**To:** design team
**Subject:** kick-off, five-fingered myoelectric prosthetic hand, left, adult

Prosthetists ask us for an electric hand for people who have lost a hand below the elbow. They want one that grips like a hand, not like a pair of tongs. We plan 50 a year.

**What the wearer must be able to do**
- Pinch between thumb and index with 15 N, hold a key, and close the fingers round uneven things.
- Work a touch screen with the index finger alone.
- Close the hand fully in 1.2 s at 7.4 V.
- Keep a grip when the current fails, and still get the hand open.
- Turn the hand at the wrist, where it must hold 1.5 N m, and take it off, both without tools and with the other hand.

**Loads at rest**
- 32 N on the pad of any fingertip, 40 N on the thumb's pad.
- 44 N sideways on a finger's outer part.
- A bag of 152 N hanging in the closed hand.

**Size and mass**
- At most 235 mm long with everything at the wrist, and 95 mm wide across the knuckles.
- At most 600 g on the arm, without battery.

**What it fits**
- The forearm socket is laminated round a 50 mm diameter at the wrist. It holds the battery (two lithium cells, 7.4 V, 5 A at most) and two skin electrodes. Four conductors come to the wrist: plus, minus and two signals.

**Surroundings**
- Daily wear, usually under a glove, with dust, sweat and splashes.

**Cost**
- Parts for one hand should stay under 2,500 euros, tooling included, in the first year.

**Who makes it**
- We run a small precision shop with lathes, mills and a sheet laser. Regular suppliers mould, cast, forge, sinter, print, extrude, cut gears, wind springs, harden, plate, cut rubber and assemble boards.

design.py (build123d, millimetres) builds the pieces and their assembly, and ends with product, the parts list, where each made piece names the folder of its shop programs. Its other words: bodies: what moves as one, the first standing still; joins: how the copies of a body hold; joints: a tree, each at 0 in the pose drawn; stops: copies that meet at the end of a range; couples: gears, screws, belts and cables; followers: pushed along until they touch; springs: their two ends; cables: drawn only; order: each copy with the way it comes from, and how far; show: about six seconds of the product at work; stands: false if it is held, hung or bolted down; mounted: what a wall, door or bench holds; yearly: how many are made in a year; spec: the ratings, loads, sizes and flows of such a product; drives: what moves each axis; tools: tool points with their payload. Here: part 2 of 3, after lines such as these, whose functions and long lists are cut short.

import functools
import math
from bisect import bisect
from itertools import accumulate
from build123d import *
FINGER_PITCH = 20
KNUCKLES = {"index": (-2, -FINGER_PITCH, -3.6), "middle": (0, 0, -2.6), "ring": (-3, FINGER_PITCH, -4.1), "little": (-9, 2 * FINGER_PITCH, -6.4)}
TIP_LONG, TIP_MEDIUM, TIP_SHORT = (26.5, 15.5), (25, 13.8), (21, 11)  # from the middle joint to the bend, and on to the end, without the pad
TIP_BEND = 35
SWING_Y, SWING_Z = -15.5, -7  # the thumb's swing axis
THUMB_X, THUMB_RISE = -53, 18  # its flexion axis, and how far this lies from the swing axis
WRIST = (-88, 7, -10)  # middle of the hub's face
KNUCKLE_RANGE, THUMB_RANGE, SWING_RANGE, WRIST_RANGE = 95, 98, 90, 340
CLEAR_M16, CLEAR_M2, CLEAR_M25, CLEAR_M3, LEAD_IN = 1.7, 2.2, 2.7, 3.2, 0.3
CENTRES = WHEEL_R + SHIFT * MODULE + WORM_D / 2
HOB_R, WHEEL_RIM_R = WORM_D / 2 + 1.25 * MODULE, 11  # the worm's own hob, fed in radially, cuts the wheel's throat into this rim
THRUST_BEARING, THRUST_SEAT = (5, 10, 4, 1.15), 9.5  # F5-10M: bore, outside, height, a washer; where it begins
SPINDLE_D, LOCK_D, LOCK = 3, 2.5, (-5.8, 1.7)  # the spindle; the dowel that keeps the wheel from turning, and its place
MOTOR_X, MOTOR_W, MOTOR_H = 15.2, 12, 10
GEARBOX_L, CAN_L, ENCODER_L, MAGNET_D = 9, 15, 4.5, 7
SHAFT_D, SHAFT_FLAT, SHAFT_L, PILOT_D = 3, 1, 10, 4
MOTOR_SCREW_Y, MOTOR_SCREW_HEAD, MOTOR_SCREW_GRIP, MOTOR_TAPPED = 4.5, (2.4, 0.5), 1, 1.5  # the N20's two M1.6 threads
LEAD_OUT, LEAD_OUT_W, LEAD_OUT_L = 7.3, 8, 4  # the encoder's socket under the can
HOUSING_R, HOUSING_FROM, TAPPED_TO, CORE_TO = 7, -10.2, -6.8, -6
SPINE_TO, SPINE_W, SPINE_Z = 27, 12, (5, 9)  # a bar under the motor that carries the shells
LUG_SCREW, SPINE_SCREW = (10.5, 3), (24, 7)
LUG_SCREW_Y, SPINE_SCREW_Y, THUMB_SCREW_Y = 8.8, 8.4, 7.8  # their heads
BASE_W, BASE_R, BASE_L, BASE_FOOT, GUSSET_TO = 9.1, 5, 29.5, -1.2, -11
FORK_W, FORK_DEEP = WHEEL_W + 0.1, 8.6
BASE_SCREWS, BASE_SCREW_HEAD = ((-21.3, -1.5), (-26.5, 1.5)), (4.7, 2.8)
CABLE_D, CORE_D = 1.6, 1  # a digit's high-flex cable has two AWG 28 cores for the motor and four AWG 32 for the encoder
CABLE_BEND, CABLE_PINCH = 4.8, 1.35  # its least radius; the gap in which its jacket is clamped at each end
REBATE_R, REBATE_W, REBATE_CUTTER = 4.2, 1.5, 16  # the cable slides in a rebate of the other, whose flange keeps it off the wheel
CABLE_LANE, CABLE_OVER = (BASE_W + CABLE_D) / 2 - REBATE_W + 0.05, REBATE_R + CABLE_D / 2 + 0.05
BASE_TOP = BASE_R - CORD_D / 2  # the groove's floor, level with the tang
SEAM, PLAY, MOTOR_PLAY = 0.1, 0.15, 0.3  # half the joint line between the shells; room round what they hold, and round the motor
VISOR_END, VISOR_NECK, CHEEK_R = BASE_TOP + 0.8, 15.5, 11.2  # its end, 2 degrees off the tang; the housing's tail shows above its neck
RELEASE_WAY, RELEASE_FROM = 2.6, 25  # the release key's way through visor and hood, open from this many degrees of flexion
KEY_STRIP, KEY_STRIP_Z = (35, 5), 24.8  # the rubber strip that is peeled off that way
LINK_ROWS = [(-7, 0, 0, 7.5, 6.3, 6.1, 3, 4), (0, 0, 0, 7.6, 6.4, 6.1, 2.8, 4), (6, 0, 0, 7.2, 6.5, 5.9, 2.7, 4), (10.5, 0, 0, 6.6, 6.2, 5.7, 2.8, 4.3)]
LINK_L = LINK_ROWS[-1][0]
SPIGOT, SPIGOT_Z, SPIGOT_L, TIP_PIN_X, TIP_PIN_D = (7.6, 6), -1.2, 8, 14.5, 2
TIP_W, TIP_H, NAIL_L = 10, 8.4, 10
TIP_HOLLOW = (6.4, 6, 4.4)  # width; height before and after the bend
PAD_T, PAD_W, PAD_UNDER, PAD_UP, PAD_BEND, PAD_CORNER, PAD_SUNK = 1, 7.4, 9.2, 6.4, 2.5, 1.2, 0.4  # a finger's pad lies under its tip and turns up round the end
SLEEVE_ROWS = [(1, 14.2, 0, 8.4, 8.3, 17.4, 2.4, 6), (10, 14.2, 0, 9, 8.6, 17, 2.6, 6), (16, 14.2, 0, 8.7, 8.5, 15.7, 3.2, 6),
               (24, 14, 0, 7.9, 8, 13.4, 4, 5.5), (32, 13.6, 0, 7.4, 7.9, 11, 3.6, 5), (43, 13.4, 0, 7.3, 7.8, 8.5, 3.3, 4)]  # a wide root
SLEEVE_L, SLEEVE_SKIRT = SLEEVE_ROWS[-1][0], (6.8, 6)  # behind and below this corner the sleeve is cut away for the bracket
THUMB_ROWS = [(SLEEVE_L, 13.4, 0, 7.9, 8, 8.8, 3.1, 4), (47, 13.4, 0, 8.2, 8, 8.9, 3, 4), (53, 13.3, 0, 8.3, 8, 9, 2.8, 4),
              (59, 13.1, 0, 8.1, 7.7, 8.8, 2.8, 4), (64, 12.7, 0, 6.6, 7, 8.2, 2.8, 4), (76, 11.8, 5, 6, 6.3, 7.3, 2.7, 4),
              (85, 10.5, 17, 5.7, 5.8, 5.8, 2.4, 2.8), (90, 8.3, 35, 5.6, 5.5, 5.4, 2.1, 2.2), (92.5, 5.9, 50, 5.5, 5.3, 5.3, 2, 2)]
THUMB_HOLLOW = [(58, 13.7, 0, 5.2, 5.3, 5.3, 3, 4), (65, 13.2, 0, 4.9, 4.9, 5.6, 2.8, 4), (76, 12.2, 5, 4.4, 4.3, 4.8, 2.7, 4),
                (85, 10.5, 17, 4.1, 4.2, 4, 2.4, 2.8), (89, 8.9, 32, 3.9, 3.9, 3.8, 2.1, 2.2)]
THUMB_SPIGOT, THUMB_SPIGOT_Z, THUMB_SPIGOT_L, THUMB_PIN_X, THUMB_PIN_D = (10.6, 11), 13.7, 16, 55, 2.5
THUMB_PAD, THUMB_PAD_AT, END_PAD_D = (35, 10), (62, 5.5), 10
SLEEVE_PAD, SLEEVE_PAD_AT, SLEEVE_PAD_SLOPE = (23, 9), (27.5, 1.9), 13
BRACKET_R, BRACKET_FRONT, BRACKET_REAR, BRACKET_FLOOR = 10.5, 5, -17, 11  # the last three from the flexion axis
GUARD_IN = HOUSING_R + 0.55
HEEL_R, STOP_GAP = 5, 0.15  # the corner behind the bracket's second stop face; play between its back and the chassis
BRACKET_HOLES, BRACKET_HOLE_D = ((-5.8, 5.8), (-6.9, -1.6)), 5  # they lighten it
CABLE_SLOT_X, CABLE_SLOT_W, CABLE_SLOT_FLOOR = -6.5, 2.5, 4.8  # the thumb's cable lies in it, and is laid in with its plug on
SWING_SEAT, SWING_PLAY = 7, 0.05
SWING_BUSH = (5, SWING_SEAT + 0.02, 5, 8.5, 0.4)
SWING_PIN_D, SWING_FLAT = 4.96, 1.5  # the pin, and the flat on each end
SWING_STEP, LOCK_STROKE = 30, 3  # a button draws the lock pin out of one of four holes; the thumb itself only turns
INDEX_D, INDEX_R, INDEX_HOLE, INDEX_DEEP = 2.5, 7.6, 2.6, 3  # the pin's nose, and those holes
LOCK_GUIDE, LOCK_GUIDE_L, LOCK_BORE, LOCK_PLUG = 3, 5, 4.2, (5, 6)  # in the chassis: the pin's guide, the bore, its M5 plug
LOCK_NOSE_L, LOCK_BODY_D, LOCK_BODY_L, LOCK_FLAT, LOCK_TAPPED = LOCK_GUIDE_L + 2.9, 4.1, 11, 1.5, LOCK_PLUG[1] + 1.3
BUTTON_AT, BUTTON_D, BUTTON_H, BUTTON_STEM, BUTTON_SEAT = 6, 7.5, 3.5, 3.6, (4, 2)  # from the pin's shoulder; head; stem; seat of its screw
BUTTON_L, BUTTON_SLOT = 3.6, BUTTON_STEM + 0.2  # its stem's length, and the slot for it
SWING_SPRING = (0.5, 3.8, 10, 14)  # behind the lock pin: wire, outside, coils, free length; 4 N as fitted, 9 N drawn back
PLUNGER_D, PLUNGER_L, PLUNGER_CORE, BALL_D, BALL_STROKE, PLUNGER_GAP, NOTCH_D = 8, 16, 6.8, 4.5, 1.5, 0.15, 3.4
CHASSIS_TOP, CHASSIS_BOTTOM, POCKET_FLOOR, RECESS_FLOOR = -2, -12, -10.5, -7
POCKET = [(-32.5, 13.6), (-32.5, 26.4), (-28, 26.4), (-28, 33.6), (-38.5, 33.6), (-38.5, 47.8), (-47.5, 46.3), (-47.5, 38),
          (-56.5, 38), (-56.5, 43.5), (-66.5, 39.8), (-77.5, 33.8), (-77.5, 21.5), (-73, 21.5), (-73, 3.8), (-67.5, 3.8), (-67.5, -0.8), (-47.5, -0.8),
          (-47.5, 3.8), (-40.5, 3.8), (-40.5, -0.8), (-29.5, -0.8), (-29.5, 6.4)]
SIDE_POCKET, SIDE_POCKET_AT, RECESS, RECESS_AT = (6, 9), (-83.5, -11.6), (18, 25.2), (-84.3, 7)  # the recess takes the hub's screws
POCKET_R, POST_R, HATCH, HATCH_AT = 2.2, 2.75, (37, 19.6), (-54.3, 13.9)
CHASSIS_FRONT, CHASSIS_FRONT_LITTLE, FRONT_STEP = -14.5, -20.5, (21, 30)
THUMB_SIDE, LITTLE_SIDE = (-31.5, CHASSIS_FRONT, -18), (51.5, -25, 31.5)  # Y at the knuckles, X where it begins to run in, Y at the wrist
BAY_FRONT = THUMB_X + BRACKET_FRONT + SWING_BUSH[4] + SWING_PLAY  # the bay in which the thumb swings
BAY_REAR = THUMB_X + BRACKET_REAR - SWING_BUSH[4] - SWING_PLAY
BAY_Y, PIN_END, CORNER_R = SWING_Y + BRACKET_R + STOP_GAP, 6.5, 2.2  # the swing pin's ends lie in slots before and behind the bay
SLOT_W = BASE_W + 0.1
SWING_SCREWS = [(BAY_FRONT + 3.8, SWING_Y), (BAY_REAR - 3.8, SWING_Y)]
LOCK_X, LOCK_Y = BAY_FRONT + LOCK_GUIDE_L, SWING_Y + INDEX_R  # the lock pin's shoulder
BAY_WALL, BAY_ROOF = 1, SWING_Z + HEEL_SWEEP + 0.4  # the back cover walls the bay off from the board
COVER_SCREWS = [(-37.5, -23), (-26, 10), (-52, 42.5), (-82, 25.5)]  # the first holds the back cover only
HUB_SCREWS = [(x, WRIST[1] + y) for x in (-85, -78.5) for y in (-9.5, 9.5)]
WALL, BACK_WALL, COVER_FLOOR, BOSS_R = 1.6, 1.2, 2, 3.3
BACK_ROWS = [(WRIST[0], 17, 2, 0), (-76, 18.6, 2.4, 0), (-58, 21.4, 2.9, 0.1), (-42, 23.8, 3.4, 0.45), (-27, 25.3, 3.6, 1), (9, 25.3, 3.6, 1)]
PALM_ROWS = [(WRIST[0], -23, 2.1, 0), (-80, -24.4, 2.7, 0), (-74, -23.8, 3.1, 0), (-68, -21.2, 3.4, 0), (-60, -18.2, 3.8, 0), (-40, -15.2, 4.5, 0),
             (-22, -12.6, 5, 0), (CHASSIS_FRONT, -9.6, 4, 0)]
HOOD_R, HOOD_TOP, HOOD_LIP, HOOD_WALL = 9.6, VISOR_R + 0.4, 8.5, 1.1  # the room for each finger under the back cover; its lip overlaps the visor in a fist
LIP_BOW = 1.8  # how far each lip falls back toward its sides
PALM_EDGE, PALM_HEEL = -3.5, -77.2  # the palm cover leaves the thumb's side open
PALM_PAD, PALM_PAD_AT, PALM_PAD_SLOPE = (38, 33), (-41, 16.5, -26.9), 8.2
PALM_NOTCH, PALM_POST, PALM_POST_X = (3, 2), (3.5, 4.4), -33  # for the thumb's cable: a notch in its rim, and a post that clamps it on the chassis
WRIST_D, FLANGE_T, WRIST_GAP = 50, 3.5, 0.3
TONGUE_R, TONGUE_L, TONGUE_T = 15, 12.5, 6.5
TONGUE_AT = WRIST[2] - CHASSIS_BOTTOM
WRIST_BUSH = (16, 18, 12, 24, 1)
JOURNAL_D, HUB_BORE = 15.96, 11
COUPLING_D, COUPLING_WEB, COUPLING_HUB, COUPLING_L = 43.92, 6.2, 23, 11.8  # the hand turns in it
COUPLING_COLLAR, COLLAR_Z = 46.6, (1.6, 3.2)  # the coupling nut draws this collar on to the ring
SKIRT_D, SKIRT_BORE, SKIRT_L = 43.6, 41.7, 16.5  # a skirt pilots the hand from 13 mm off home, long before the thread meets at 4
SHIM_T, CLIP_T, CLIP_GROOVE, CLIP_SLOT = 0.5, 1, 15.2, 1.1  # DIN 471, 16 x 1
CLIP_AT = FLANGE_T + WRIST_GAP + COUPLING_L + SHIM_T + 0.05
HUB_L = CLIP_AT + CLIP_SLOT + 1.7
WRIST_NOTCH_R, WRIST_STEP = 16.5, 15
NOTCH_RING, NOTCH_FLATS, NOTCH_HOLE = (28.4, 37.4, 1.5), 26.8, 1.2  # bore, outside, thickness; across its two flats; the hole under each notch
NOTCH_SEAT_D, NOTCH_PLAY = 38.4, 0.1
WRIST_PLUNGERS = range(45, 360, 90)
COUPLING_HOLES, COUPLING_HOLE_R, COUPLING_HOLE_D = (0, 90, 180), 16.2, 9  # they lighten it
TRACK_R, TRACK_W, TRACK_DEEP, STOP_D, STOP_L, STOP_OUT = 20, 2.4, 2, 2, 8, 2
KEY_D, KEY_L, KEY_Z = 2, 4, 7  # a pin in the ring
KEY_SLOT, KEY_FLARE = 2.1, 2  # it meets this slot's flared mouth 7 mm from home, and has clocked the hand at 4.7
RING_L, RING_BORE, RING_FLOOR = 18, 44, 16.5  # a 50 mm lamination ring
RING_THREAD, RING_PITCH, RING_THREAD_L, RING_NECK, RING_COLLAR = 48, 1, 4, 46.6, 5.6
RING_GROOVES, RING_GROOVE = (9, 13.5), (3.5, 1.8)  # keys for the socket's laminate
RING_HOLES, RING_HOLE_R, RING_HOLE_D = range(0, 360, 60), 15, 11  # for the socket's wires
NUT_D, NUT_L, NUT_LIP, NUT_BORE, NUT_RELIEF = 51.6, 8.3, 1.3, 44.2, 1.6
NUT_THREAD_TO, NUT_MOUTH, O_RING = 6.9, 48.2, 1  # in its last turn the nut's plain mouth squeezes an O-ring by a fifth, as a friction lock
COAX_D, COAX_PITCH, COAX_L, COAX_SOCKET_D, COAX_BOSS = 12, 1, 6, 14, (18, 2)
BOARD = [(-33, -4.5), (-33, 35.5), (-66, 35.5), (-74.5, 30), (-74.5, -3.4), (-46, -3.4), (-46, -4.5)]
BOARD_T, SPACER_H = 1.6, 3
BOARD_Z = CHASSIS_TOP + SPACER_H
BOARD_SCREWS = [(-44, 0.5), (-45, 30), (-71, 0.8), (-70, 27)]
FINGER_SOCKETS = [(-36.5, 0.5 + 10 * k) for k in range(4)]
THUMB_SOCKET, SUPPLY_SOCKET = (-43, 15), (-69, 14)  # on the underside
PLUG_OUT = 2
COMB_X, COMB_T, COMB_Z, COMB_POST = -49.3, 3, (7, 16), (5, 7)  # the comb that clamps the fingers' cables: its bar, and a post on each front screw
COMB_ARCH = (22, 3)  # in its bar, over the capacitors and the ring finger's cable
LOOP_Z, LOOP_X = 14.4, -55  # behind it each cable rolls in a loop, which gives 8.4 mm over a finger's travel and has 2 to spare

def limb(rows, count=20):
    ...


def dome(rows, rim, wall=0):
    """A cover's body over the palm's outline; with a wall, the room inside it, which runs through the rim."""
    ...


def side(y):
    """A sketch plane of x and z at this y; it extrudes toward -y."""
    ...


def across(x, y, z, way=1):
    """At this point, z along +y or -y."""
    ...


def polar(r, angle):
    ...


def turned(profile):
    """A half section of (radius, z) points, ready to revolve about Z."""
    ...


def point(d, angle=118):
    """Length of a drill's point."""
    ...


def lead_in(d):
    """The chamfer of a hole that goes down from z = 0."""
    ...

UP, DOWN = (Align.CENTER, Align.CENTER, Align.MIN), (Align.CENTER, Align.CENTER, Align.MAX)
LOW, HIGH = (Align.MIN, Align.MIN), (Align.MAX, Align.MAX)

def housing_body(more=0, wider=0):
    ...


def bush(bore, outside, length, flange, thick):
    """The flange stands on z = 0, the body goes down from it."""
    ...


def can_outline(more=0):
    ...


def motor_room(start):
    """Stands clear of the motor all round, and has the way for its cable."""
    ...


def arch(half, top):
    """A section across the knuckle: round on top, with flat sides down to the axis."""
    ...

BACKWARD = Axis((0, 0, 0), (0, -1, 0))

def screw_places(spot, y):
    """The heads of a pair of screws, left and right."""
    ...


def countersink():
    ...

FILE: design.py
def tip_frame(lengths):
    """At the middle of a fingertip's end, x pointing out of it."""
    return Pos(lengths[0], 0, 0) * Rot(0, TIP_BEND, 0) * Pos(lengths[1], 0, 0)


def finger_pad_place(lengths):
    """Where the tip's end meets the floor of the pad's seat."""
    return tip_frame(lengths) * Pos(0, 0, PAD_SUNK - TIP_H / 2)


def pad_side(thick, under, up):
    """A strip that lies under the origin and turns up in front of it."""
    with BuildSketch() as strip:
        for more, mode in ((thick, Mode.ADD), (0, Mode.SUBTRACT)):
            with Locations((more, -more)):
                RectangleRounded(40, 40, PAD_BEND + more, align=(Align.MAX, Align.MIN), mode=mode)
        with Locations((-under, up)):
            Rectangle(20, 20, align=(Align.MIN, Align.MAX), mode=Mode.INTERSECT)
    return strip.sketch


def fingertip(lengths):
    """Hollow, and bent for good, with a squared end and a flat nail."""
    bend, end = lengths
    w, h = TIP_W / 2, TIP_H / 2
    past = lambda s: (bend + polar(s, TIP_BEND)[0], -polar(s, TIP_BEND)[1], TIP_BEND)
    rows = [LINK_ROWS[-1], (bend - 5, 0, 0, 5.9, 5.6, 5.4, 3, 4.5), (bend - 0.2, -0.5, TIP_BEND / 2, 5.8, 5.4, 5, 3.2, 4.5),
            (*past(4.5), w + 0.3, h + 0.6, h + 0.2, 3.6, 4.5), (*past(end - 3), w, h, h, 4.5, 5), (*past(end), w - 0.1, h - 0.2, h - 0.1, 4.5, 5)]
    with BuildPart() as tip:
        add(limb(rows))
        fillet(tip.faces().filter_by(GeomType.PLANE).sort_by(Axis.X)[-1].edges(), 1)
        with BuildSketch(Plane.XZ):
            for a, b, high in (((LINK_L + SPIGOT_L + 1, 0), (bend - 0.4, 0), TIP_HOLLOW[1]), ((bend, 0), past(end - 4.5)[:2], TIP_HOLLOW[2])):
                SlotArc(Edge.make_line(a, b), high)
        extrude(amount=TIP_HOLLOW[0] / 2, both=True, mode=Mode.SUBTRACT)
        with Locations(tip_frame(lengths) * Pos(1, 0, h - 0.55)):
            Box(min(NAIL_L, end - 4) + 1, TIP_W + 2, 2, align=(Align.MAX, Align.CENTER, Align.MIN), mode=Mode.SUBTRACT)
        with BuildSketch(Plane(finger_pad_place(lengths) * Rot(90, 0, 0))):  # the pad's seat
            add(pad_side(2 * PAD_T, PAD_UNDER + 0.2, TIP_H))
        extrude(amount=TIP_W, both=True, mode=Mode.SUBTRACT)
        with BuildSketch(Plane.YZ.offset(LINK_L)):
            with Locations((0, SPIGOT_Z)):
                RectangleRounded(SPIGOT[0] + 2 * PLAY, SPIGOT[1] + 2 * PLAY, 1.5 + PLAY)
        extrude(amount=SPIGOT_L + 0.3, mode=Mode.SUBTRACT)
        with BuildSketch(Plane.XZ):
            with Locations((TIP_PIN_X, SPIGOT_Z)):
                Circle(TIP_PIN_D / 2)
        extrude(amount=10, both=True, mode=Mode.SUBTRACT)
    return tip.part


def make_long_fingertip():
    return fingertip(TIP_LONG)


def make_medium_fingertip():
    return fingertip(TIP_MEDIUM)


def make_short_fingertip():
    return fingertip(TIP_SHORT)


def pad(size, corner):
    with BuildPart() as part:
        with BuildSketch():
            RectangleRounded(*size, corner)
        extrude(amount=PAD_T)
    return part.part


def make_finger_pad():
    """The index finger's is of conductive rubber, for touch screens."""
    with BuildPart() as part:
        extrude(Plane.XZ * pad_side(PAD_T, PAD_UNDER, PAD_UP), PAD_W / 2, both=True)
        fillet([*part.edges().filter_by(Axis.Z).group_by(Axis.X)[0], *part.edges().filter_by(Axis.X).group_by(Axis.Z)[-1]], PAD_CORNER)
    return part.part


# ---- Thumb

THUMB_PAD_PLACE = Pos(THUMB_PAD_AT[0], 0, THUMB_PAD_AT[1]) * Rot(180, 0, 0)
SLEEVE_PAD_PLACE = Pos(SLEEVE_PAD_AT[0], 0, SLEEVE_PAD_AT[1]) * Rot(0, -SLEEVE_PAD_SLOPE, 0) * Rot(180, 0, 0)
END_PAD_PLACE = Pos(THUMB_ROWS[-1][0], 0, THUMB_ROWS[-1][1]) * Rot(0, 90 + THUMB_ROWS[-1][2], 0)


def make_thumb_sleeve():
    """Slides over the motor and the housing. In a grip its floor bears on the spine's end, and its roof on the housing's crown."""
    with BuildPart() as sleeve:
        add(limb(SLEEVE_ROWS, 14))
        with BuildSketch(Plane.YZ.offset(SLEEVE_L)):
            with Locations((0, THUMB_SPIGOT_Z)):
                RectangleRounded(*THUMB_SPIGOT, 3)
        extrude(amount=THUMB_SPIGOT_L)
        chamfer(sleeve.edges().group_by(Axis.X)[-1], 0.8)
        with BuildSketch(Plane.XZ):
            with Locations(SLEEVE_SKIRT):
                RectangleRounded(20, 20, 2, align=HIGH)
        extrude(amount=12, both=True, mode=Mode.SUBTRACT)
        add(housing_body(PLAY, 0.1), mode=Mode.SUBTRACT)
        add(motor_room(0), mode=Mode.SUBTRACT)
        with Locations((WHEEL_RIM_R + 0.7, 0, 0)):  # open below, over the wheel
            Box(10, 2 * HOUSING_R + 0.2, 12, align=(Align.MAX, Align.CENTER, Align.CENTER), mode=Mode.SUBTRACT)
        with BuildSketch(side(-CABLE_LANE)):  # the cable's way up to the motor; a wedge clamps it under the spine's end
            floor, wedge = SPINE_Z[0] - CABLE_D - 0.3, SPINE_Z[0] - CABLE_PINCH
            Polygon((11, floor), (SPINE_TO - 5, floor), (SPINE_TO - 2.5, wedge), (SPINE_TO + 2, wedge), (SPINE_TO + 9, SPINE_Z[0] + 1.5),
                    (SPINE_TO + 9, SPINE_Z[1]), (11, SPINE_Z[1]), align=None)
        extrude(amount=CABLE_D / 2 + 0.1, both=True, mode=Mode.SUBTRACT)
        with BuildSketch(Plane(SLEEVE_PAD_PLACE)):
            RectangleRounded(SLEEVE_PAD[0] + 0.4, SLEEVE_PAD[1] + 0.4, 3.2)
        extrude(amount=3, mode=Mode.SUBTRACT)
        with BuildSketch(Plane.XZ):
            with Locations(LUG_SCREW, SPINE_SCREW):
                Circle(CLEAR_M2 / 2)
            with Locations((THUMB_PIN_X, THUMB_SPIGOT_Z)):
                Circle(THUMB_PIN_D / 2)
        extrude(amount=12, both=True, mode=Mode.SUBTRACT)
        with Locations(*screw_places(LUG_SCREW, LUG_SCREW_Y), *screw_places(SPINE_SCREW, THUMB_SCREW_Y)):
            add(countersink(), mode=Mode.SUBTRACT)
    return sleeve.part


def make_thumb_tip():
    """Hollow. It begins with a shoulder, swells over its pin, and curls toward the fingers."""
    with BuildPart() as tip:
        add(limb(THUMB_ROWS, 24))
        add(limb(THUMB_HOLLOW, 10), mode=Mode.SUBTRACT)
        with BuildSketch(Plane.YZ.offset(SLEEVE_L)):
            with Locations((0, THUMB_SPIGOT_Z)):
                RectangleRounded(THUMB_SPIGOT[0] + 2 * PLAY, THUMB_SPIGOT[1] + 2 * PLAY, 3 + PLAY)
        extrude(amount=THUMB_SPIGOT_L + 0.3, mode=Mode.SUBTRACT)
        with BuildSketch(Plane(THUMB_PAD_PLACE)):
            RectangleRounded(THUMB_PAD[0] + 0.4, THUMB_PAD[1] + 0.4, 5)
        extrude(amount=3, mode=Mode.SUBTRACT)
        with BuildSketch(Plane.XZ):
            with Locations((THUMB_PIN_X, THUMB_SPIGOT_Z)):
                Circle(THUMB_PIN_D / 2)
        extrude(amount=12, both=True, mode=Mode.SUBTRACT)
    return tip.part


def make_thumb_pad():
    return pad(THUMB_PAD, 4.8)


def make_sleeve_pad():
    return pad(SLEEVE_PAD, 3)


def make_thumb_end_pad():
    with BuildPart() as disc:
        Cylinder(END_PAD_D / 2, PAD_T, align=UP)
    return disc.part


def index_holes():
    """Y and Z of the holes in the bracket's front face."""
    return [polar(INDEX_R, a) for a in range(0, SWING_RANGE + 1, SWING_STEP)]


def bracket_pins():
    """X, Z and diameter of the spindle and of the wheel's dowel."""
    return [(0, -THUMB_RISE, SPINDLE_D), (-LOCK[1], -THUMB_RISE - LOCK[0], LOCK_D)]


def bracket_end():
    """The bracket seen along its axis: a round quarter between the two flats that stop it."""
    with BuildSketch() as outline:
        with BuildLine():
            Polyline((BRACKET_R, 0), (BRACKET_R, -THUMB_RISE - BASE_R), (-BRACKET_R, -THUMB_RISE - BASE_R), (-BRACKET_R, BRACKET_R), (0, BRACKET_R))
            RadiusArc((0, BRACKET_R), (BRACKET_R, 0), BRACKET_R)
        make_face()
        fillet(outline.vertices().group_by(Axis.X)[0].sort_by(Axis.Y)[-1], HEEL_R)
    return outline.sketch


def bracket_ear():
    """What is cut from the bracket's side, to leave its ears."""
    with BuildSketch() as waste:
        with Locations((0, BRACKET_FLOOR - THUMB_RISE)):
            Rectangle(50, 20, align=(Align.CENTER, Align.MAX))
            Rectangle(2 * BASE_R, BRACKET_FLOOR, align=(Align.CENTER, Align.MAX), mode=Mode.SUBTRACT)
        with Locations((0, -THUMB_RISE)):
            Circle(BASE_R, mode=Mode.SUBTRACT)
        fillet([v for v in waste.vertices() if -10 < v.X < 0 and v.Y > BRACKET_FLOOR - THUMB_RISE - 0.1], 2.6)
    return waste.sketch


def bracket_rebate():
    """The cable's rebate round one inner ear, as a disc cutter leaves it."""
    r = REBATE_R + REBATE_CUTTER / 2
    with BuildSketch() as waste:
        with Locations((0, -THUMB_RISE)):
            with Locations((-r, 0), (r, 0)):
                Circle(REBATE_CUTTER / 2)
            Rectangle(2 * r, r, align=(Align.CENTER, Align.MAX))
            Circle(REBATE_R, mode=Mode.SUBTRACT)
    return waste.sketch


def make_thumb_bracket():
    """Swings about X on two bushes. Its inner ears hold the wheel, its outer ones guard the housing's lugs."""
    length, floor = BRACKET_FRONT - BRACKET_REAR, BRACKET_FLOOR - THUMB_RISE
    front, rear = Plane.YZ.offset(BRACKET_FRONT), Plane.ZY.offset(-BRACKET_REAR)
    with BuildPart() as bracket:
        with BuildSketch(Plane.YZ.offset(BRACKET_REAR)):
            add(bracket_end())
            Circle(SWING_SEAT / 2, mode=Mode.SUBTRACT)
            with Locations(*BRACKET_HOLES):
                Circle(BRACKET_HOLE_D / 2, mode=Mode.SUBTRACT)
        extrude(amount=length, dir=(1, 0, 0))
        extrude(Plane.XZ * bracket_ear(), BRACKET_R + 1, both=True, mode=Mode.SUBTRACT)
        with BuildSketch(Plane.XY.offset(floor)):
            Rectangle(50, FORK_W)
            with Locations(*[(0, way * (GUARD_IN + BASE_W / 2) / 2) for way in (1, -1)]):
                Rectangle(50, GUARD_IN - BASE_W / 2)
        extrude(amount=-20, mode=Mode.SUBTRACT)
        extrude(side(BASE_W / 2) * bracket_rebate(), REBATE_W, dir=(0, -1, 0), mode=Mode.SUBTRACT)
        with Locations((CABLE_SLOT_X, CABLE_SLOT_FLOOR, 0)):
            Box(CABLE_SLOT_W, BRACKET_R, 2 * THUMB_RISE, align=(Align.CENTER, Align.MIN, Align.CENTER), mode=Mode.SUBTRACT)
        for x, z, d in bracket_pins():
            with Locations(across(x, BRACKET_R, z)):
                Hole(d / 2)
                add(lead_in(d), mode=Mode.SUBTRACT)
        with Locations(front, rear):
            add(lead_in(SWING_SEAT), mode=Mode.SUBTRACT)
        with Locations(front), Locations(*index_holes()):
            Cylinder(INDEX_HOLE / 2, INDEX_DEEP, align=DOWN, mode=Mode.SUBTRACT)
            add(lead_in(INDEX_HOLE), mode=Mode.SUBTRACT)
    return bracket.part


def make_swing_bush():
    return bush(*SWING_BUSH)


PIN_FROM, PIN_TO = BAY_REAR - PIN_END - THUMB_X, BAY_FRONT + PIN_END - THUMB_X  # the swing pin's ends, from the flexion axis
SPRING_L = CHASSIS_FRONT - LOCK_PLUG[1] - LOCK_X - LOCK_BODY_L


def make_swing_pin():
    """Its flatted ends are drawn up into two open slots of the chassis by screws from the back, so that the thumb comes out whole."""
    with BuildPart() as pin:
        with Locations((0, 0, PIN_FROM)):
            Cylinder(SWING_PIN_D / 2, PIN_TO - PIN_FROM, align=UP)
        chamfer(pin.edges().filter_by(GeomType.CIRCLE), LEAD_IN)
        with Locations(*[across(0, SWING_FLAT, z) for z in (PIN_FROM + PIN_END / 2, PIN_TO - PIN_END / 2)]):
            Box(SWING_PIN_D, PIN_END, SWING_FLAT, align=UP, mode=Mode.SUBTRACT)
        with Locations(*[across(0, SWING_FLAT, x - THUMB_X) for x, _ in SWING_SCREWS]):
            Hole(2.5 / 2)  # M2.5
    return pin.part


def lock_pin_profile():
    nose, shank, r = INDEX_D / 2, LOCK_GUIDE / 2 - 0.02, LOCK_BODY_D / 2
    return [(0, -LOCK_NOSE_L), (nose - 0.3, -LOCK_NOSE_L), (nose, 0.3 - LOCK_NOSE_L), (nose, -LOCK_GUIDE_L), (shank, 0.3 - LOCK_GUIDE_L), (shank, 0),
            (r - 0.2, 0), (r, 0.2), (r, LOCK_BODY_L), (0, LOCK_BODY_L)]


def make_lock_pin():
    """Slides in the chassis, greased; the swing spring pushes its nose into the bracket."""
    with BuildPart() as pin:
        revolve(turned(lock_pin_profile()), Axis.Z)
        with Locations(across(0, -LOCK_FLAT, BUTTON_AT, -1)):
            Box(LOCK_BODY_D, BUTTON_STEM + 1, LOCK_FLAT, align=UP, mode=Mode.SUBTRACT)
            Hole(1)  # M2
    return pin.part


def button_profile():
    r, stem, (seat, deep), top = BUTTON_D / 2, BUTTON_STEM / 2, BUTTON_SEAT, BUTTON_L + BUTTON_H
    return [(CLEAR_M2 / 2, 0), (stem, 0), (stem, BUTTON_L), (r, BUTTON_L), (r, top - 0.3), (r - 0.3, top), (seat / 2, top), (seat / 2, top - deep),
            (CLEAR_M2 / 2, top - deep)]


def make_lock_button():
    """Knurled. It stands out of the palm before the thumb's root, and is slid toward the fingers to free the swing."""
    with BuildPart() as button:
        revolve(turned(button_profile()), Axis.Z)
    return button.part


def make_swing_spring():
    wire, outside, _, _ = SWING_SPRING
    return ring(outside - 2 * wire, outside, SPRING_L)


# ---- Palm

def chassis_outline():
    """The palm in plan, with the bay in which the thumb swings. That side runs in straight, so that the swung thumb closes on the index finger."""
    (y0, x0, w0), (y1, x1, w1) = THUMB_SIDE, LITTLE_SIDE
    with BuildSketch() as plan:
        with BuildLine():
            Polyline((WRIST[0], w1), (WRIST[0], w0), (x0, y0), (CHASSIS_FRONT, FRONT_STEP[0]), (CHASSIS_FRONT_LITTLE, FRONT_STEP[1]),
                     (CHASSIS_FRONT_LITTLE, y1), (x1, y1))
            TangentArc((x1, y1), (WRIST[0], w1), tangent=(-1, 0))
        make_face()
        with Locations((BAY_FRONT, BAY_Y)):
            Rectangle(BAY_FRONT - BAY_REAR, 40, align=HIGH, mode=Mode.SUBTRACT)
        fillet([v for v in plan.vertices() if abs(v.Y - FRONT_STEP[1]) < 0.01], 6)
        relief = (CORNER_R - 0.1) / math.sqrt(2)  # the bay's corners are cut back, for the bracket's square ends
        with Locations((BAY_REAR + relief, BAY_Y - relief), (BAY_FRONT - relief, BAY_Y - relief)):
            Circle(CORNER_R, mode=Mode.SUBTRACT)
    return plan.sketch


def chassis_pocket():
    with BuildSketch() as plan:
        Polygon(*POCKET, align=None)
        fillet(plan.vertices(), POCKET_R)
        with Locations(*BOARD_SCREWS[1::2]):
            Circle(POST_R, mode=Mode.SUBTRACT)
    return plan.sketch


def base_slot(x, y):
    with BuildSketch() as slot:
        with Locations((x - BASE_L - CORNER_R, y)):
            RectangleRounded(BASE_L, SLOT_W, CORNER_R, align=(Align.MIN, Align.CENTER))
    return slot.sketch


def swing_slot():
    with BuildSketch() as slot:
        with Locations(((BAY_FRONT + BAY_REAR) / 2, SWING_Y)):
            RectangleRounded(PIN_TO - PIN_FROM + 2 * CORNER_R, SWING_BUSH[0], CORNER_R)
    return slot.sketch


def button_slot():
    """Its front end stops the lock pin's stroke."""
    rear, front = LOCK_X + BUTTON_AT - BUTTON_SLOT / 2 - 0.2, LOCK_X + BUTTON_AT + BUTTON_STEM / 2 + LOCK_STROKE
    with BuildSketch() as slot:
        with Locations(((rear + front) / 2, LOCK_Y)):
            SlotOverall(front - rear, BUTTON_SLOT)
    return slot.sketch


def make_chassis():
    """The palm's frame; its edge shows between the covers."""
    with BuildPart() as chassis:
        extrude(Plane.XY.offset(CHASSIS_BOTTOM) * chassis_outline(), CHASSIS_TOP - CHASSIS_BOTTOM, dir=(0, 0, 1))
        chamfer(chassis.edges().filter_by(Plane.XY), LEAD_IN)
        extrude(Plane.XY.offset(POCKET_FLOOR) * chassis_pocket(), 10, dir=(0, 0, 1), mode=Mode.SUBTRACT)
        for size, place, floor in ((SIDE_POCKET, SIDE_POCKET_AT, POCKET_FLOOR), (RECESS, RECESS_AT, RECESS_FLOOR), (HATCH, HATCH_AT, CHASSIS_BOTTOM)):
            with BuildSketch(Plane.XY.offset(floor)):
                with Locations(place):
                    RectangleRounded(*size, POCKET_R)
            extrude(amount=10, mode=Mode.SUBTRACT)
        for x, y, z in KNUCKLES.values():
            extrude(Plane.XY.offset(z + BASE_FOOT) * base_slot(x, y), 10, mode=Mode.SUBTRACT)
        extrude(Plane.XY.offset(SWING_Z + SWING_FLAT) * swing_slot(), -10, mode=Mode.SUBTRACT)
        with BuildSketch():
            for d, places in ((2.5, base_screws()), (2, BOARD_SCREWS), (CLEAR_M25, COVER_SCREWS + SWING_SCREWS), (CLEAR_M3, HUB_SCREWS)):  # two are tapped
                with Locations(*places):
                    Circle(d / 2)
        extrude(amount=CHASSIS_BOTTOM, mode=Mode.SUBTRACT)
        extrude(Plane.XY.offset(SWING_Z) * button_slot(), -10, mode=Mode.SUBTRACT)
        with Locations(Plane.YZ.offset(CHASSIS_FRONT)), Locations((LOCK_Y, SWING_Z)):
            for d, deep in ((LOCK_GUIDE, CHASSIS_FRONT - BAY_FRONT + 1), (LOCK_BORE, CHASSIS_FRONT - LOCK_X), (LOCK_PLUG[0], LOCK_TAPPED)):
                Cylinder(d / 2, deep, align=DOWN, mode=Mode.SUBTRACT)
    return chassis.part


def base_screws():
    return [(x + u, y + v) for x, y, _ in KNUCKLES.values() for u, v in BASE_SCREWS]


def behind_knuckles(back):
    """The plan of the hand behind the chassis's front edge, from this far back."""
    return [(CHASSIS_FRONT - back, -60), (CHASSIS_FRONT - back, FRONT_STEP[0]), (CHASSIS_FRONT_LITTLE - back, FRONT_STEP[1]), (CHASSIS_FRONT_LITTLE - back, 60),
            (WRIST[0] + back - (not back), 60), (WRIST[0] + back - (not back), -60)]


def hood(y, more=0):
    """The room for a finger and its visor; with more, the wall round it. Neighbours' rooms run together."""
    with BuildSketch(Plane.YZ) as outline:
        add(arch(HOOD_R + more, HOOD_TOP + more))
        with Locations(*[(way * FINGER_PITCH / 2, 0) for way in (-1, 1) if THUMB_SIDE[0] + 5 < y + way * FINGER_PITCH / 2 < LITTLE_SIDE[0] - 5]):
            Rectangle(2.6 + 2 * more, HOOD_TOP - HOOD_R + 3.5 + more, align=(Align.CENTER, Align.MIN))
    with BuildPart() as room:
        revolve(outline.sketch, BACKWARD, 90)
        extrude(outline.sketch, 30, dir=(1, 0, 0))
    return room.part


def release_way(more=0):
    """The slot in a hood through which the release key reaches the worm."""
    below, above = RELEASE_WAY / 2 + more, KEY_STRIP_Z + 2
    edge = lambda z: ((CENTRES - below - z * math.cos(a := math.radians(RELEASE_FROM))) / math.sin(a), z)
    with BuildPart() as slot:
        with BuildSketch(Plane.XZ):
            Polygon(edge(CENTRES), (HOOD_LIP + 1, CENTRES), (HOOD_LIP + 1, above), edge(above), align=None)
        extrude(amount=RELEASE_WAY / 2 + 2 * more, both=True)
    return slot.part


def bay_room(more=0):
    """The room in which the thumb's bracket swings; with more, the wall round it."""
    with BuildPart() as room:
        with BuildSketch(Plane.YZ.offset(BAY_REAR - more)):
            with Locations((BAY_Y + STOP_GAP + more, BAY_ROOF + more)):
                RectangleRounded(40, 20, 2 + more, align=HIGH)
        extrude(amount=BAY_FRONT - BAY_REAR + 2 * more)
    return room.part


STRIP_PLACE = Pos(HOOD_LIP - 0.4 - KEY_STRIP[0] / 2, 0, KEY_STRIP_Z)


def strip_seat(more=0):
    """The seat of a key strip, open toward the lip; with more, the floor and the wall round it."""
    with BuildPart() as seat:
        with BuildSketch(Plane(Pos(1, 0, -more) * STRIP_PLACE)):
            RectangleRounded(KEY_STRIP[0] + 2.4 + 2 * more, KEY_STRIP[1] + 0.4 + 2 * more, 1.7 + more)
        extrude(amount=3 + more)
    return seat.part

def make_back_cover():
    """Rises from the wrist to four round hoods, under which the knuckles turn. Walls part the board's room from theirs, and from the thumb's bay."""
    with BuildPart() as room:
        add(dome(BACK_ROWS, CHASSIS_TOP, BACK_WALL))
        with BuildSketch():
            Polygon(*behind_knuckles(0), align=None)
            with Locations(*COVER_SCREWS):
                Circle(BOSS_R, mode=Mode.SUBTRACT)
            with Locations((WRIST[0] + BACK_WALL, 0)):
                Rectangle(10, 200, align=(Align.MAX, Align.CENTER), mode=Mode.SUBTRACT)
        extrude(amount=30, both=True, mode=Mode.INTERSECT)
        add(bay_room(BAY_WALL), mode=Mode.SUBTRACT)
        for x, y, z in KNUCKLES.values():
            with Locations((x, y, z)):
                add(hood(y, HOOD_WALL), mode=Mode.SUBTRACT)
                add(release_way(HOOD_WALL), mode=Mode.SUBTRACT)
                add(strip_seat(HOOD_WALL), mode=Mode.SUBTRACT)
    with BuildPart() as cover:
        add(dome(BACK_ROWS, CHASSIS_TOP))
        with BuildSketch():  # the hoods' lips
            with BuildLine():
                lips = [(x + HOOD_LIP, y) for x, y, _ in KNUCKLES.values()]
                ends = [(lips[0][0] - LIP_BOW, THUMB_SIDE[0] - 1), *[((a[0] + b[0]) / 2 - LIP_BOW, (a[1] + b[1]) / 2) for a, b in zip(lips, lips[1:])],
                        (lips[-1][0] - LIP_BOW, LITTLE_SIDE[0] + 1)]
                for a, lip, b in zip(ends, lips, ends[1:]):
                    ThreePointArc(a, lip, b)
                Polyline(ends[-1], (20, ends[-1][1]), (20, ends[0][1]), ends[0])
            make_face()
        extrude(amount=30, both=True, mode=Mode.SUBTRACT)
        for (x, y, z), way in ((KNUCKLES["index"], -1), (KNUCKLES["little"], 1)):  # their outer sides slope back to the chassis
            with BuildSketch(side(y)):
                Polygon((x - 4.5, z), (x + HOOD_LIP + 2, z), (x + HOOD_LIP + 2, z + CHEEK_R + 1), align=None)
            extrude(amount=-way * FINGER_PITCH, mode=Mode.SUBTRACT)
        add(room.part, mode=Mode.SUBTRACT)
        add(bay_room(), mode=Mode.SUBTRACT)
        for x, y, z in KNUCKLES.values():
            with Locations((x, y, z)):
                add(hood(y), mode=Mode.SUBTRACT)
                add(release_way(), mode=Mode.SUBTRACT)
                add(strip_seat(), mode=Mode.SUBTRACT)
            with BuildSketch(Plane.YZ.offset(x - HOOD_R)):  # the base and its cable pass here
                with Locations((y, z)):
                    Rectangle(BASE_W + 0.4, BASE_TOP + 0.2, align=(Align.CENTER, Align.MIN))
                with Locations((y - CABLE_LANE, z + CABLE_OVER)):
                    RectangleRounded(CABLE_D + 0.8, 3 * CABLE_D, 0.6)
            extrude(amount=HOOD_R - HOOD_TOP - 2 * HOOD_WALL, mode=Mode.SUBTRACT)
        with Locations(*[(x, y, CHASSIS_TOP) for x, y in COVER_SCREWS]):
            Cylinder(3.5 / 2, 4, align=UP, mode=Mode.SUBTRACT)  # M2.5 inserts
            Cylinder(CLEAR_M25 / 2, 5.2, align=UP, mode=Mode.SUBTRACT)
    return cover.part


def make_key_strip():
    """Self-adhesive; it keeps dirt out of the hood's slot."""
    return pad(KEY_STRIP, 1.5)


PALM_PAD_PLACE = Pos(*PALM_PAD_AT) * Rot(0, -PALM_PAD_SLOPE, 0) * Rot(180, 0, 0)


def make_palm_cover():
    """A ramp up to the heel of the hand, beside the thumb's root."""
    with BuildPart() as room:
        add(dome(PALM_ROWS, CHASSIS_BOTTOM, WALL))
        with BuildSketch():
            Polygon(*behind_knuckles(WALL), align=None)
            with Locations((PALM_HEEL - WALL, PALM_EDGE + WALL)):
                Rectangle(80, 60, align=(Align.MIN, Align.MAX), mode=Mode.SUBTRACT)
            with Locations(*COVER_SCREWS[1:]):
                Circle(BOSS_R + 0.6, mode=Mode.SUBTRACT)
            with Locations((PALM_POST_X, THUMB_SOCKET[1])):
                RectangleRounded(*PALM_POST, 1, mode=Mode.SUBTRACT)
        extrude(amount=-50, mode=Mode.INTERSECT)
    with BuildPart() as cover:
        add(dome(PALM_ROWS, CHASSIS_BOTTOM))
        with BuildSketch():
            Polygon((CHASSIS_FRONT + 1, FRONT_STEP[0] - 1.5), (CHASSIS_FRONT_LITTLE, FRONT_STEP[1]), (CHASSIS_FRONT_LITTLE, 60), (CHASSIS_FRONT + 1, 60),
                    align=None)
            with Locations((PALM_HEEL, PALM_EDGE)):
                RectangleRounded(80, 60, 1, align=(Align.MIN, Align.MAX))
        extrude(amount=-50, mode=Mode.SUBTRACT)
        add(room.part, mode=Mode.SUBTRACT)
        with Locations((WRIST[0], WRIST[1], CHASSIS_BOTTOM + 1)):  # the hub's tongue
            Box(2 * TONGUE_L + 0.4, 2 * TONGUE_R + 0.4, TONGUE_T + 1.3, align=DOWN, mode=Mode.SUBTRACT)
        with Locations((THUMB_X + CABLE_SLOT_X, PALM_EDGE, CHASSIS_BOTTOM)):
            Box(PALM_NOTCH[0], 4 * WALL, 2 * PALM_NOTCH[1], mode=Mode.SUBTRACT)
        with Locations((PALM_POST_X, THUMB_SOCKET[1], CHASSIS_BOTTOM)):
            Box(PALM_POST[0], CABLE_D + 0.1, 2 * CABLE_PINCH, mode=Mode.SUBTRACT)
        with BuildSketch(Plane(PALM_PAD_PLACE)):
            RectangleRounded(PALM_PAD[0] + 0.4, PALM_PAD[1] + 0.4, 9.2)
        extrude(amount=3, mode=Mode.SUBTRACT)
        with Locations(*[(x, y, CHASSIS_BOTTOM - COVER_FLOOR) for x, y in COVER_SCREWS[1:]]):
            Cylinder(5.2 / 2, 30, align=DOWN, mode=Mode.SUBTRACT)
            Cylinder(2.8 / 2, COVER_FLOOR + 1, align=UP, mode=Mode.SUBTRACT)
    return cover.part


def make_palm_pad():
    """It has a hole over the cover's front screw."""
    x, y = COVER_SCREWS[1]
    with BuildPart() as part:
        add(pad(PALM_PAD, 9))
        with Locations(((x - PALM_PAD_AT[0]) / math.cos(math.radians(PALM_PAD_SLOPE)), PALM_PAD_AT[1] - y)):
            Hole(5.2 / 2)
    return part.part


def make_main_board():
    with BuildPart() as board:
        with BuildSketch():
            Polygon(*BOARD, align=None)
            with Locations(*BOARD_SCREWS):
                Circle(CLEAR_M2 / 2, mode=Mode.SUBTRACT)
        extrude(amount=BOARD_T, dir=(0, 0, 1))
    return board.part


def make_cable_comb():
    """Stands on the board's two front screws. Each finger's cable is pressed into one of its slots, so that no pull reaches a plug."""
    foot, (low, top), (post, high), ys = BOARD_Z + BOARD_T, COMB_Z, COMB_POST, [y for _, y in FINGER_SOCKETS]
    with BuildPart() as comb:
        with BuildSketch(Plane.XY.offset(low)):
            with Locations((COMB_X, (ys[0] + ys[-1]) / 2)):
                RectangleRounded(COMB_T, ys[-1] - ys[0] + post, 0.8)
        extrude(amount=top - low)
        for x, y in BOARD_SCREWS[:2]:
            with Locations((x, y, foot + high)):
                Cylinder(post / 2, high, align=DOWN)
                Box(x - COMB_X, post - 1, foot + high - low, align=(Align.MAX, Align.CENTER, Align.MAX))
                Cylinder(CLEAR_M2 / 2, high, align=DOWN, mode=Mode.SUBTRACT)
        with BuildSketch(Plane.YZ.offset(COMB_X)):
            with Locations(*[(y, LOOP_Z) for y in ys]):
                SlotOverall(CABLE_D + 0.3, CABLE_PINCH, rotation=90)
                Rectangle(CABLE_PINCH - 0.25, top - low, align=(Align.CENTER, Align.MIN))
            with Locations(((ys[0] + ys[-1]) / 2, low)):
                RectangleRounded(COMB_ARCH[0], 2 * COMB_ARCH[1], 1.5)
        extrude(amount=COMB_T, both=True, mode=Mode.SUBTRACT)
    return comb.part


# ---- Wrist: Z points to the elbow, from the hub's face

def hub_profile():
    r, j, b, groove = WRIST_D / 2, JOURNAL_D / 2, HUB_BORE / 2, CLIP_GROOVE / 2
    return [(b, -TONGUE_L), (TONGUE_R, -TONGUE_L), (TONGUE_R, 0), (r, 0), (r, FLANGE_T - 0.3), (r - 0.3, FLANGE_T), (j, FLANGE_T), (j, CLIP_AT),
            (groove, CLIP_AT), (groove, CLIP_AT + CLIP_SLOT), (j, CLIP_AT + CLIP_SLOT), (j, HUB_L - 0.5), (j - 0.5, HUB_L), (COAX_D / 2, HUB_L),
            (COAX_D / 2, HUB_L - COAX_L - 1), (b, HUB_L - COAX_L - 1)]


def hub_track():
    """The stop pin runs in it, and meets its ends."""
    half = WRIST_RANGE / 2 - math.degrees((TRACK_W - STOP_D) / 2 / TRACK_R)
    with BuildSketch() as track:
        SlotArc(Edge.make_three_point_arc(*[polar(TRACK_R, a - 90) for a in (-half, 0, half)]), TRACK_W)
    return track.sketch


def notch_ring_bore(less=0):
    with BuildSketch() as bore:
        Circle(NOTCH_RING[0] / 2 - less)
        Rectangle(NOTCH_FLATS - 2 * less, WRIST_D, mode=Mode.INTERSECT)
    return bore.sketch


def make_notch_ring():
    """Hardened, ground on both faces and greased. Two flats key it to the hub, and it is bonded into its seat."""
    _, outside, thick = NOTCH_RING
    with BuildPart() as part:
        with BuildSketch():
            Circle(outside / 2)
            add(notch_ring_bore(), mode=Mode.SUBTRACT)
        extrude(amount=thick)
        with Locations((0, 0, thick)), PolarLocations(WRIST_NOTCH_R, 360 // WRIST_STEP):
            CounterSinkHole(NOTCH_HOLE / 2, NOTCH_D / 2, counter_sink_angle=90)
    return part.part


def make_wrist_hub():
    """A flange with a hollow journal behind it, and in front a tongue that lies under the chassis."""
    with BuildPart() as hub:
        revolve(turned(hub_profile()), Axis.Z)
        with BuildSketch():
            Circle(TONGUE_R + 1)
            with Locations((0, TONGUE_AT)):
                Rectangle(3 * TONGUE_R, TONGUE_T, align=(Align.CENTER, Align.MIN), mode=Mode.SUBTRACT)
        extrude(amount=-TONGUE_L, mode=Mode.SUBTRACT)
        extrude(Plane.XY.offset(FLANGE_T) * hub_track(), TRACK_DEEP, dir=(0, 0, -1), mode=Mode.SUBTRACT)
        with BuildSketch(Plane.XY.offset(FLANGE_T)):  # the notch ring's seat
            Circle(NOTCH_SEAT_D / 2)
            add(notch_ring_bore(NOTCH_PLAY), mode=Mode.SUBTRACT)
        extrude(amount=-NOTCH_RING[2], mode=Mode.SUBTRACT)
        with BuildSketch(Plane.XZ):
            with Locations(*[(y - WRIST[1], WRIST[0] - x) for x, y in HUB_SCREWS]):
                Circle(1.5)  # M3
        extrude(amount=-TONGUE_AT - TONGUE_T, mode=Mode.SUBTRACT)
    return hub.part


def coupling_profile():
    r, collar, seat, hub, recess = COUPLING_D / 2, COUPLING_COLLAR / 2, WRIST_BUSH[1] / 2, COUPLING_HUB / 2, WRIST_BUSH[3] / 2 + 0.2
    sunk, (front, back), skirt, inside = WRIST_BUSH[4] - WRIST_GAP, COLLAR_Z, SKIRT_D / 2, SKIRT_BORE / 2
    return [(recess, 0), (r - 0.3, 0), (r, 0.3), (r, front), (collar, front), (collar, back), (r, back), (r, COUPLING_WEB), (skirt, COUPLING_WEB + 1),
            (skirt, SKIRT_L - 1), (skirt - 0.4, SKIRT_L), (inside, SKIRT_L), (inside, COUPLING_WEB),
            (hub, COUPLING_WEB), (hub, COUPLING_L), (seat, COUPLING_L), (seat, sunk + 0.4), (seat + 0.4, sunk), (recess, sunk)]


def key_slot():
    """In x and z, with its flared mouth."""
    half, throat, deep = KEY_SLOT / 2, SKIRT_L - KEY_FLARE, SKIRT_L - COLLAR_Z[1] - KEY_Z + 0.5
    with BuildSketch() as slot:
        with Locations((0, SKIRT_L - deep / 2)):
            SlotCenterToCenter(deep, KEY_SLOT, rotation=90)
        Polygon((-half, throat), (half, throat), (half + 2 * KEY_FLARE, throat + 2 * KEY_FLARE), (-half - 2 * KEY_FLARE, throat + 2 * KEY_FLARE), align=None)
    return slot.sketch


def make_wrist_coupling():
    """It stays on the hand, with its bush, plungers and circlip, and plugs into the ring: skirt first, then the key, and the thread last."""
    with BuildPart() as coupling:
        revolve(turned(coupling_profile()), Axis.Z)
        with BuildSketch():
            with Locations(*[polar(COUPLING_HOLE_R, a) for a in COUPLING_HOLES]):
                Circle(COUPLING_HOLE_D / 2)
            with Locations(*[polar(WRIST_NOTCH_R, a) for a in WRIST_PLUNGERS]):
                Circle(PLUNGER_D / 2)  # M8
        extrude(amount=COUPLING_WEB, mode=Mode.SUBTRACT)
        with Locations((0, -TRACK_R)):
            Cylinder(STOP_D / 2, COUPLING_WEB + point(STOP_D), align=UP, mode=Mode.SUBTRACT)
        extrude(side(COUPLING_D / 2) * key_slot(), 2, dir=(0, -1, 0), mode=Mode.SUBTRACT)
    return coupling.part


def nut_profile():
    r, core, major, throat, mouth = NUT_D / 2, RING_THREAD / 2 + 0.2, RING_THREAD / 2, NUT_LIP + NUT_RELIEF, NUT_MOUTH / 2
    return [(NUT_BORE / 2, 0), (r - 0.4, 0), (r, 0.4), (r, NUT_L - 0.4), (r - 0.4, NUT_L), (mouth + LEAD_IN, NUT_L), (mouth, NUT_L - LEAD_IN),
            (mouth, NUT_THREAD_TO), (major, NUT_THREAD_TO), (major, throat), (core, throat), (core, NUT_LIP), (NUT_BORE / 2, NUT_LIP)]


def make_coupling_nut():
    """Knurled, M48 x 1, captive between hub and coupling. The wearer turns it with the sound hand: four turns back, and it has pushed the hand off."""
    with BuildPart() as nut:
        revolve(turned(nut_profile()), Axis.Z)
    return nut.part


def ring_profile():
    r, major, neck, bore, (boss, high), (wide, deep) = WRIST_D / 2, RING_THREAD / 2, RING_NECK / 2, RING_BORE / 2, COAX_BOSS, RING_GROOVE
    keys = [p for z in RING_GROOVES for p in ((r, z), (r - deep, z), (r - deep, z + wide), (r, z + wide))]
    return [(bore + 0.3, 0), (major - 0.5, 0), (major, 0.5), (major, RING_THREAD_L), (neck, RING_THREAD_L), (neck, RING_COLLAR), (r, RING_COLLAR), *keys,
            (r, RING_L), (boss / 2, RING_L), (boss / 2, RING_L + high), (COAX_SOCKET_D / 2, RING_L + high), (COAX_SOCKET_D / 2, RING_FLOOR), (bore, RING_FLOOR),
            (bore, 0.3)]


def make_wrist_ring():
    """Its grooved skirt is laminated into the forearm socket. The coaxial socket is screwed into its floor, from the hand's side."""
    with BuildPart() as ring:
        revolve(turned(ring_profile()), Axis.Z)
        with BuildSketch(Plane.XY.offset(RING_FLOOR)):
            with Locations(*[polar(RING_HOLE_R, a) for a in RING_HOLES]):
                Circle(RING_HOLE_D / 2)
        extrude(amount=RING_L - RING_FLOOR, mode=Mode.SUBTRACT)
        with Locations(across(0, WRIST_D / 2, KEY_Z)):
            Hole(KEY_D / 2, KEY_L)
    return ring.part


# ---- Bought parts

def make_gear_motor():
    """The shaft points to +z; the encoder's socket lies under the can, on the +x side."""
    can_end = -GEARBOX_L - CAN_L
    with BuildPart() as motor:
        Box(MOTOR_H, MOTOR_W, MOTOR_TAPPED, align=DOWN)  # the gearbox's plates and posts
        with Locations((0, 0, -GEARBOX_L)):
            Box(MOTOR_H, MOTOR_W, 1, align=UP)
            with Locations((3.9, 4.9), (-3.9, -4.9)):
                Cylinder(1, GEARBOX_L, align=UP)
            with Locations((-1.8, 1.8, 0.8)):
                Cylinder(2.9, 3.2, align=UP)  # a middle gear
        Cylinder(PILOT_D / 2, 0.8, align=UP)
        with Locations((0, MOTOR_SCREW_Y), (0, -MOTOR_SCREW_Y)):
            Cylinder(1.6 / 2, MOTOR_TAPPED, align=DOWN, mode=Mode.SUBTRACT)
        Cylinder(SHAFT_D / 2 + 0.03, 4, mode=Mode.SUBTRACT)
        with BuildSketch(Plane.XY.offset(-GEARBOX_L)):
            add(can_outline(), rotation=90)
        extrude(amount=-CAN_L)
        with Locations((0, 0, can_end)):
            Cylinder(2.5, 0.6, align=DOWN)
            Cylinder(0.5, ENCODER_L, align=DOWN)
        with BuildSketch(Plane.XY.offset(can_end - 0.6)):  # the encoder's board
            add(can_outline(), rotation=90)
            Rectangle(LEAD_OUT, LEAD_OUT_W, align=(Align.MIN, Align.CENTER))
        extrude(amount=-1)
        with Locations((LEAD_OUT, 0, can_end - 0.6)):
            Box(LEAD_OUT - MOTOR_H / 2 - 0.1, LEAD_OUT_W, LEAD_OUT_L, align=(Align.MAX, Align.CENTER, Align.MIN))
        with Locations((0, 0, can_end - ENCODER_L)):
            Cylinder(MAGNET_D / 2, 2, align=UP)
    return motor.part


def make_motor_shaft():
    with BuildPart() as shaft:
        with Locations((0, 0, -4.5)):
            Cylinder(SHAFT_D / 2, SHAFT_L + 4.5, align=UP)
        with Locations((SHAFT_FLAT, 0, 1)):
            Box(SHAFT_D, SHAFT_D, SHAFT_L, align=(Align.MIN, Align.CENTER, Align.MIN), mode=Mode.SUBTRACT)
        with BuildSketch(Plane.XY.offset(-4.5)):  # the gearbox's last wheel
            Circle(3.3)
            with PolarLocations(3.5, 22):
                Rectangle(0.9, 0.5)
        extrude(amount=2.8)
    return shaft.part


def ring(bore, outside, length, edge=0, inside=0):
    with BuildPart() as part:
        Cylinder(outside / 2, length, align=UP)
        Cylinder(bore / 2, length, align=UP, mode=Mode.SUBTRACT)
        if edge or inside:
            chamfer(part.edges().filter_by(GeomType.CIRCLE).group_by(SortBy.RADIUS)[-1 if edge else 0], edge or inside)
    return part.part


def bearing_inner(size):
    return ring(size[0], size[3], size[2], inside=0.15)


def bearing_outer(size):
    return ring(size[3] + 0.1, size[1], size[2], 0.3)


def make_thrust_shaft_washer():
    return ring(THRUST_BEARING[0], THRUST_BEARING[1] - 0.2, THRUST_BEARING[3], inside=0.15)


def make_thrust_race():
    """The housing's washer, with the cage of balls."""
    bore, outside, high, washer = THRUST_BEARING
    with BuildPart() as race:
        add(Pos(0, 0, high - washer) * ring(bore + 0.2, outside, washer, 0.15))
        add(Pos(0, 0, washer) * ring(bore + 0.8, outside - 0.8, high - 2 * washer))
    return race.part


def dowel(d, length):
    """A plain pin, chamfered at both ends."""
    with BuildPart() as pin:
        Cylinder(d / 2, length, align=UP)
        chamfer(pin.edges().filter_by(GeomType.CIRCLE), d / 10)
    return pin.part


def spring_pin(d, length):
    """ISO 8752, as it sits in its hole."""
    with BuildPart() as pin:
        Cylinder(d / 2, length, align=UP)
        chamfer(pin.edges().filter_by(GeomType.CIRCLE), d / 10)
        Cylinder(0.3 * d, length, align=UP, mode=Mode.SUBTRACT)
        Box(0.12 * d, d, length, align=(Align.CENTER, Align.MAX, Align.MIN), mode=Mode.SUBTRACT)
    return pin.part


def screw(d, length, head, key, sunk=0):
    """head: (radius, z) points from the shank's top outward and up; key: the socket across its flats."""
    top = head[-1][1]
    with BuildPart() as part:
        revolve(turned([(0, -length), (0.38 * d, -length), (d / 2, 0.12 * d - length), (d / 2, -sunk), *head, (0, top)]), Axis.Z)
        with BuildSketch(Plane.XY.offset(top)):
            RegularPolygon(key / 2, 6, major_radius=False)
        extrude(amount=-0.4 * d, mode=Mode.SUBTRACT)
    return part.part


def cap_screw(d, length):
    """ISO 4762."""
    r, key = {2: (1.9, 1.5), 2.5: (2.25, 2), 3: (2.75, 2.5)}[d]
    return screw(d, length, [(r, 0), (r, 0.9 * d), (r - 0.1 * d, d)], key)


def set_screw(d, length):
    """ISO 4026."""
    return screw(d, length, [(d / 2, 0)], d / 2, 0.1)


def sunk_screw(length):
    """ISO 10642, M2."""
    return screw(2, length, [(2.24, 0)], 1.3, 1.24)


def make_motor_screw():
    r, high = MOTOR_SCREW_HEAD[0] / 2, MOTOR_SCREW_HEAD[1]
    return screw(1.6, MOTOR_SCREW_GRIP + MOTOR_TAPPED, [(r, 0), (r, high - 0.2), (r - 0.2, high)], 0.9)


def make_cross_screw():
    return screw(2, 14, [(2, 0), (2, 0.7), (1.2, 1.6)], 1.3)


def make_cover_screw(length):
    return screw(2.5, length, [(2.35, 0), (2.35, 0.3), (1.9, 0.95), (1.1, 1.4)], 1.5)


def make_cross_nut():
    with BuildPart() as nut:
        with BuildSketch():
            RegularPolygon(2, 6, major_radius=False)
            Circle(1, mode=Mode.SUBTRACT)
        extrude(amount=1.6)
    return nut.part


def insert(d, length):
    with BuildPart() as part:
        Cylinder(d / 2 + 0.5, length, align=DOWN)
        Cylinder(d / 2, length, align=DOWN, mode=Mode.SUBTRACT)
    return part.part


def make_plunger():
    r, ball = PLUNGER_D / 2, BALL_D / 2
    with BuildPart() as body:
        revolve(turned([(0, -PLUNGER_L), (r - 0.6, -PLUNGER_L), (r, 0.6 - PLUNGER_L), (r, -0.6), (r - 0.6, 0), (ball - 0.03, 0), (ball - 0.03, -0.27),
                        (ball + 0.05, -0.27), (ball + 0.05, -0.6 * PLUNGER_L), (0, -0.6 * PLUNGER_L)]), Axis.Z)
        with Locations((0, 0, -PLUNGER_L)):
            Box(2 * PLUNGER_D, 1.2, 1.5, align=UP, mode=Mode.SUBTRACT)
    return body.part


def make_plunger_ball():
    with BuildPart() as ball:
        with Locations((0, 0, BALL_STROKE - BALL_D / 2)):
            Sphere(BALL_D / 2)
    return ball.part


def make_o_ring():
    with BuildPart() as part:
        Torus((RING_NECK + O_RING) / 2, O_RING / 2)
    return part.part


def make_circlip():
    inner, across, lug = CLIP_GROOVE / 2, 3.35, 3.7
    with BuildPart() as clip:
        with BuildSketch():
            with Locations((0, 0.4)):
                Circle(inner + 1.8)
            with Locations((-across, -0.6 * inner), (across, -0.6 * inner)):
                Rectangle(3.4, inner + lug, align=(Align.CENTER, Align.MAX))
            Circle(inner + lug, mode=Mode.INTERSECT)
            Circle(inner, mode=Mode.SUBTRACT)
            Rectangle(3.3, inner + 2 * lug, align=(Align.CENTER, Align.MAX), mode=Mode.SUBTRACT)
            with Locations((-across, -9), (across, -9)):
                Circle(0.85, mode=Mode.SUBTRACT)
        extrude(amount=CLIP_T)
    return clip.part


COAX_STEPS = [(5, 3.7), (4, 5.9), (3, 8.1), (2, 10.4)]  # each pole's radius, and where it ends


def coax_poles(start, more=0, deeper=0):
    ends = [start, *(z + deeper for _, z in COAX_STEPS)]
    return [*(p for (r, _), a, b in zip(COAX_STEPS, ends, ends[1:]) for p in ((r + more, a), (r + more, b))), (0, ends[-1])]


def make_wrist_plug():
    """Coaxial, four poles: battery plus and minus, and the two electrodes."""
    r = COAX_D / 2
    with BuildPart() as plug:
        revolve(turned([(0, -COAX_L - 1.5), (3.5, -COAX_L - 1.5), (3.5, -COAX_L), (r, -COAX_L), (r, 0), *coax_poles(0)]), Axis.Z)
        with BuildSketch():
            RegularPolygon(r + 0.5, 6, major_radius=False)
        extrude(amount=1.5)
    return plug.part


SOCKET_SEAT = FLANGE_T + WRIST_GAP + COLLAR_Z[1] + RING_FLOOR - HUB_L  # the ring's floor, from the plug's shoulder
SOCKET_END = SOCKET_SEAT + 7.5


def make_wrist_socket():
    """The plug turns in it; the cells' and the electrodes' leads end at its back."""
    r, mouth = COAX_SOCKET_D / 2, 2
    with BuildPart() as part:
        revolve(turned([(r, mouth), (r, SOCKET_END), (0, SOCKET_END), *coax_poles(mouth, 0.05, 0.5)[::-1]]), Axis.Z)
        with BuildSketch(Plane.XY.offset(SOCKET_SEAT)):
            RegularPolygon(r + 1, 6, major_radius=False)
            Circle(r - 1, mode=Mode.SUBTRACT)
        extrude(amount=-1.5)
    return part.part


def socket(size):
    """A shrouded header, keyed by a slot in one wall."""
    with BuildPart() as part:
        Box(*size, align=UP)
        with Locations((0, 0, 1.2)):
            Box(size[0] - 0.8, size[1] - 1, size[2], align=UP, mode=Mode.SUBTRACT)
            Box(size[0], 2, size[2], align=(Align.MIN, Align.CENTER, Align.MIN), mode=Mode.SUBTRACT)
    return part.part


def plug(size):
    with BuildPart() as part:
        with Locations((0, 0, 1.2)):
            Box(size[0] - 0.76, size[1] - 1, size[2] - 1.2, align=UP)
            Box(size[0] / 2, 1.9, size[2] - 1.2, align=(Align.MIN, Align.CENTER, Align.MIN))
        with Locations((0, 0, size[2])):
            Box(size[0], size[1] - 0.2, PLUG_OUT, align=UP)
    return part.part
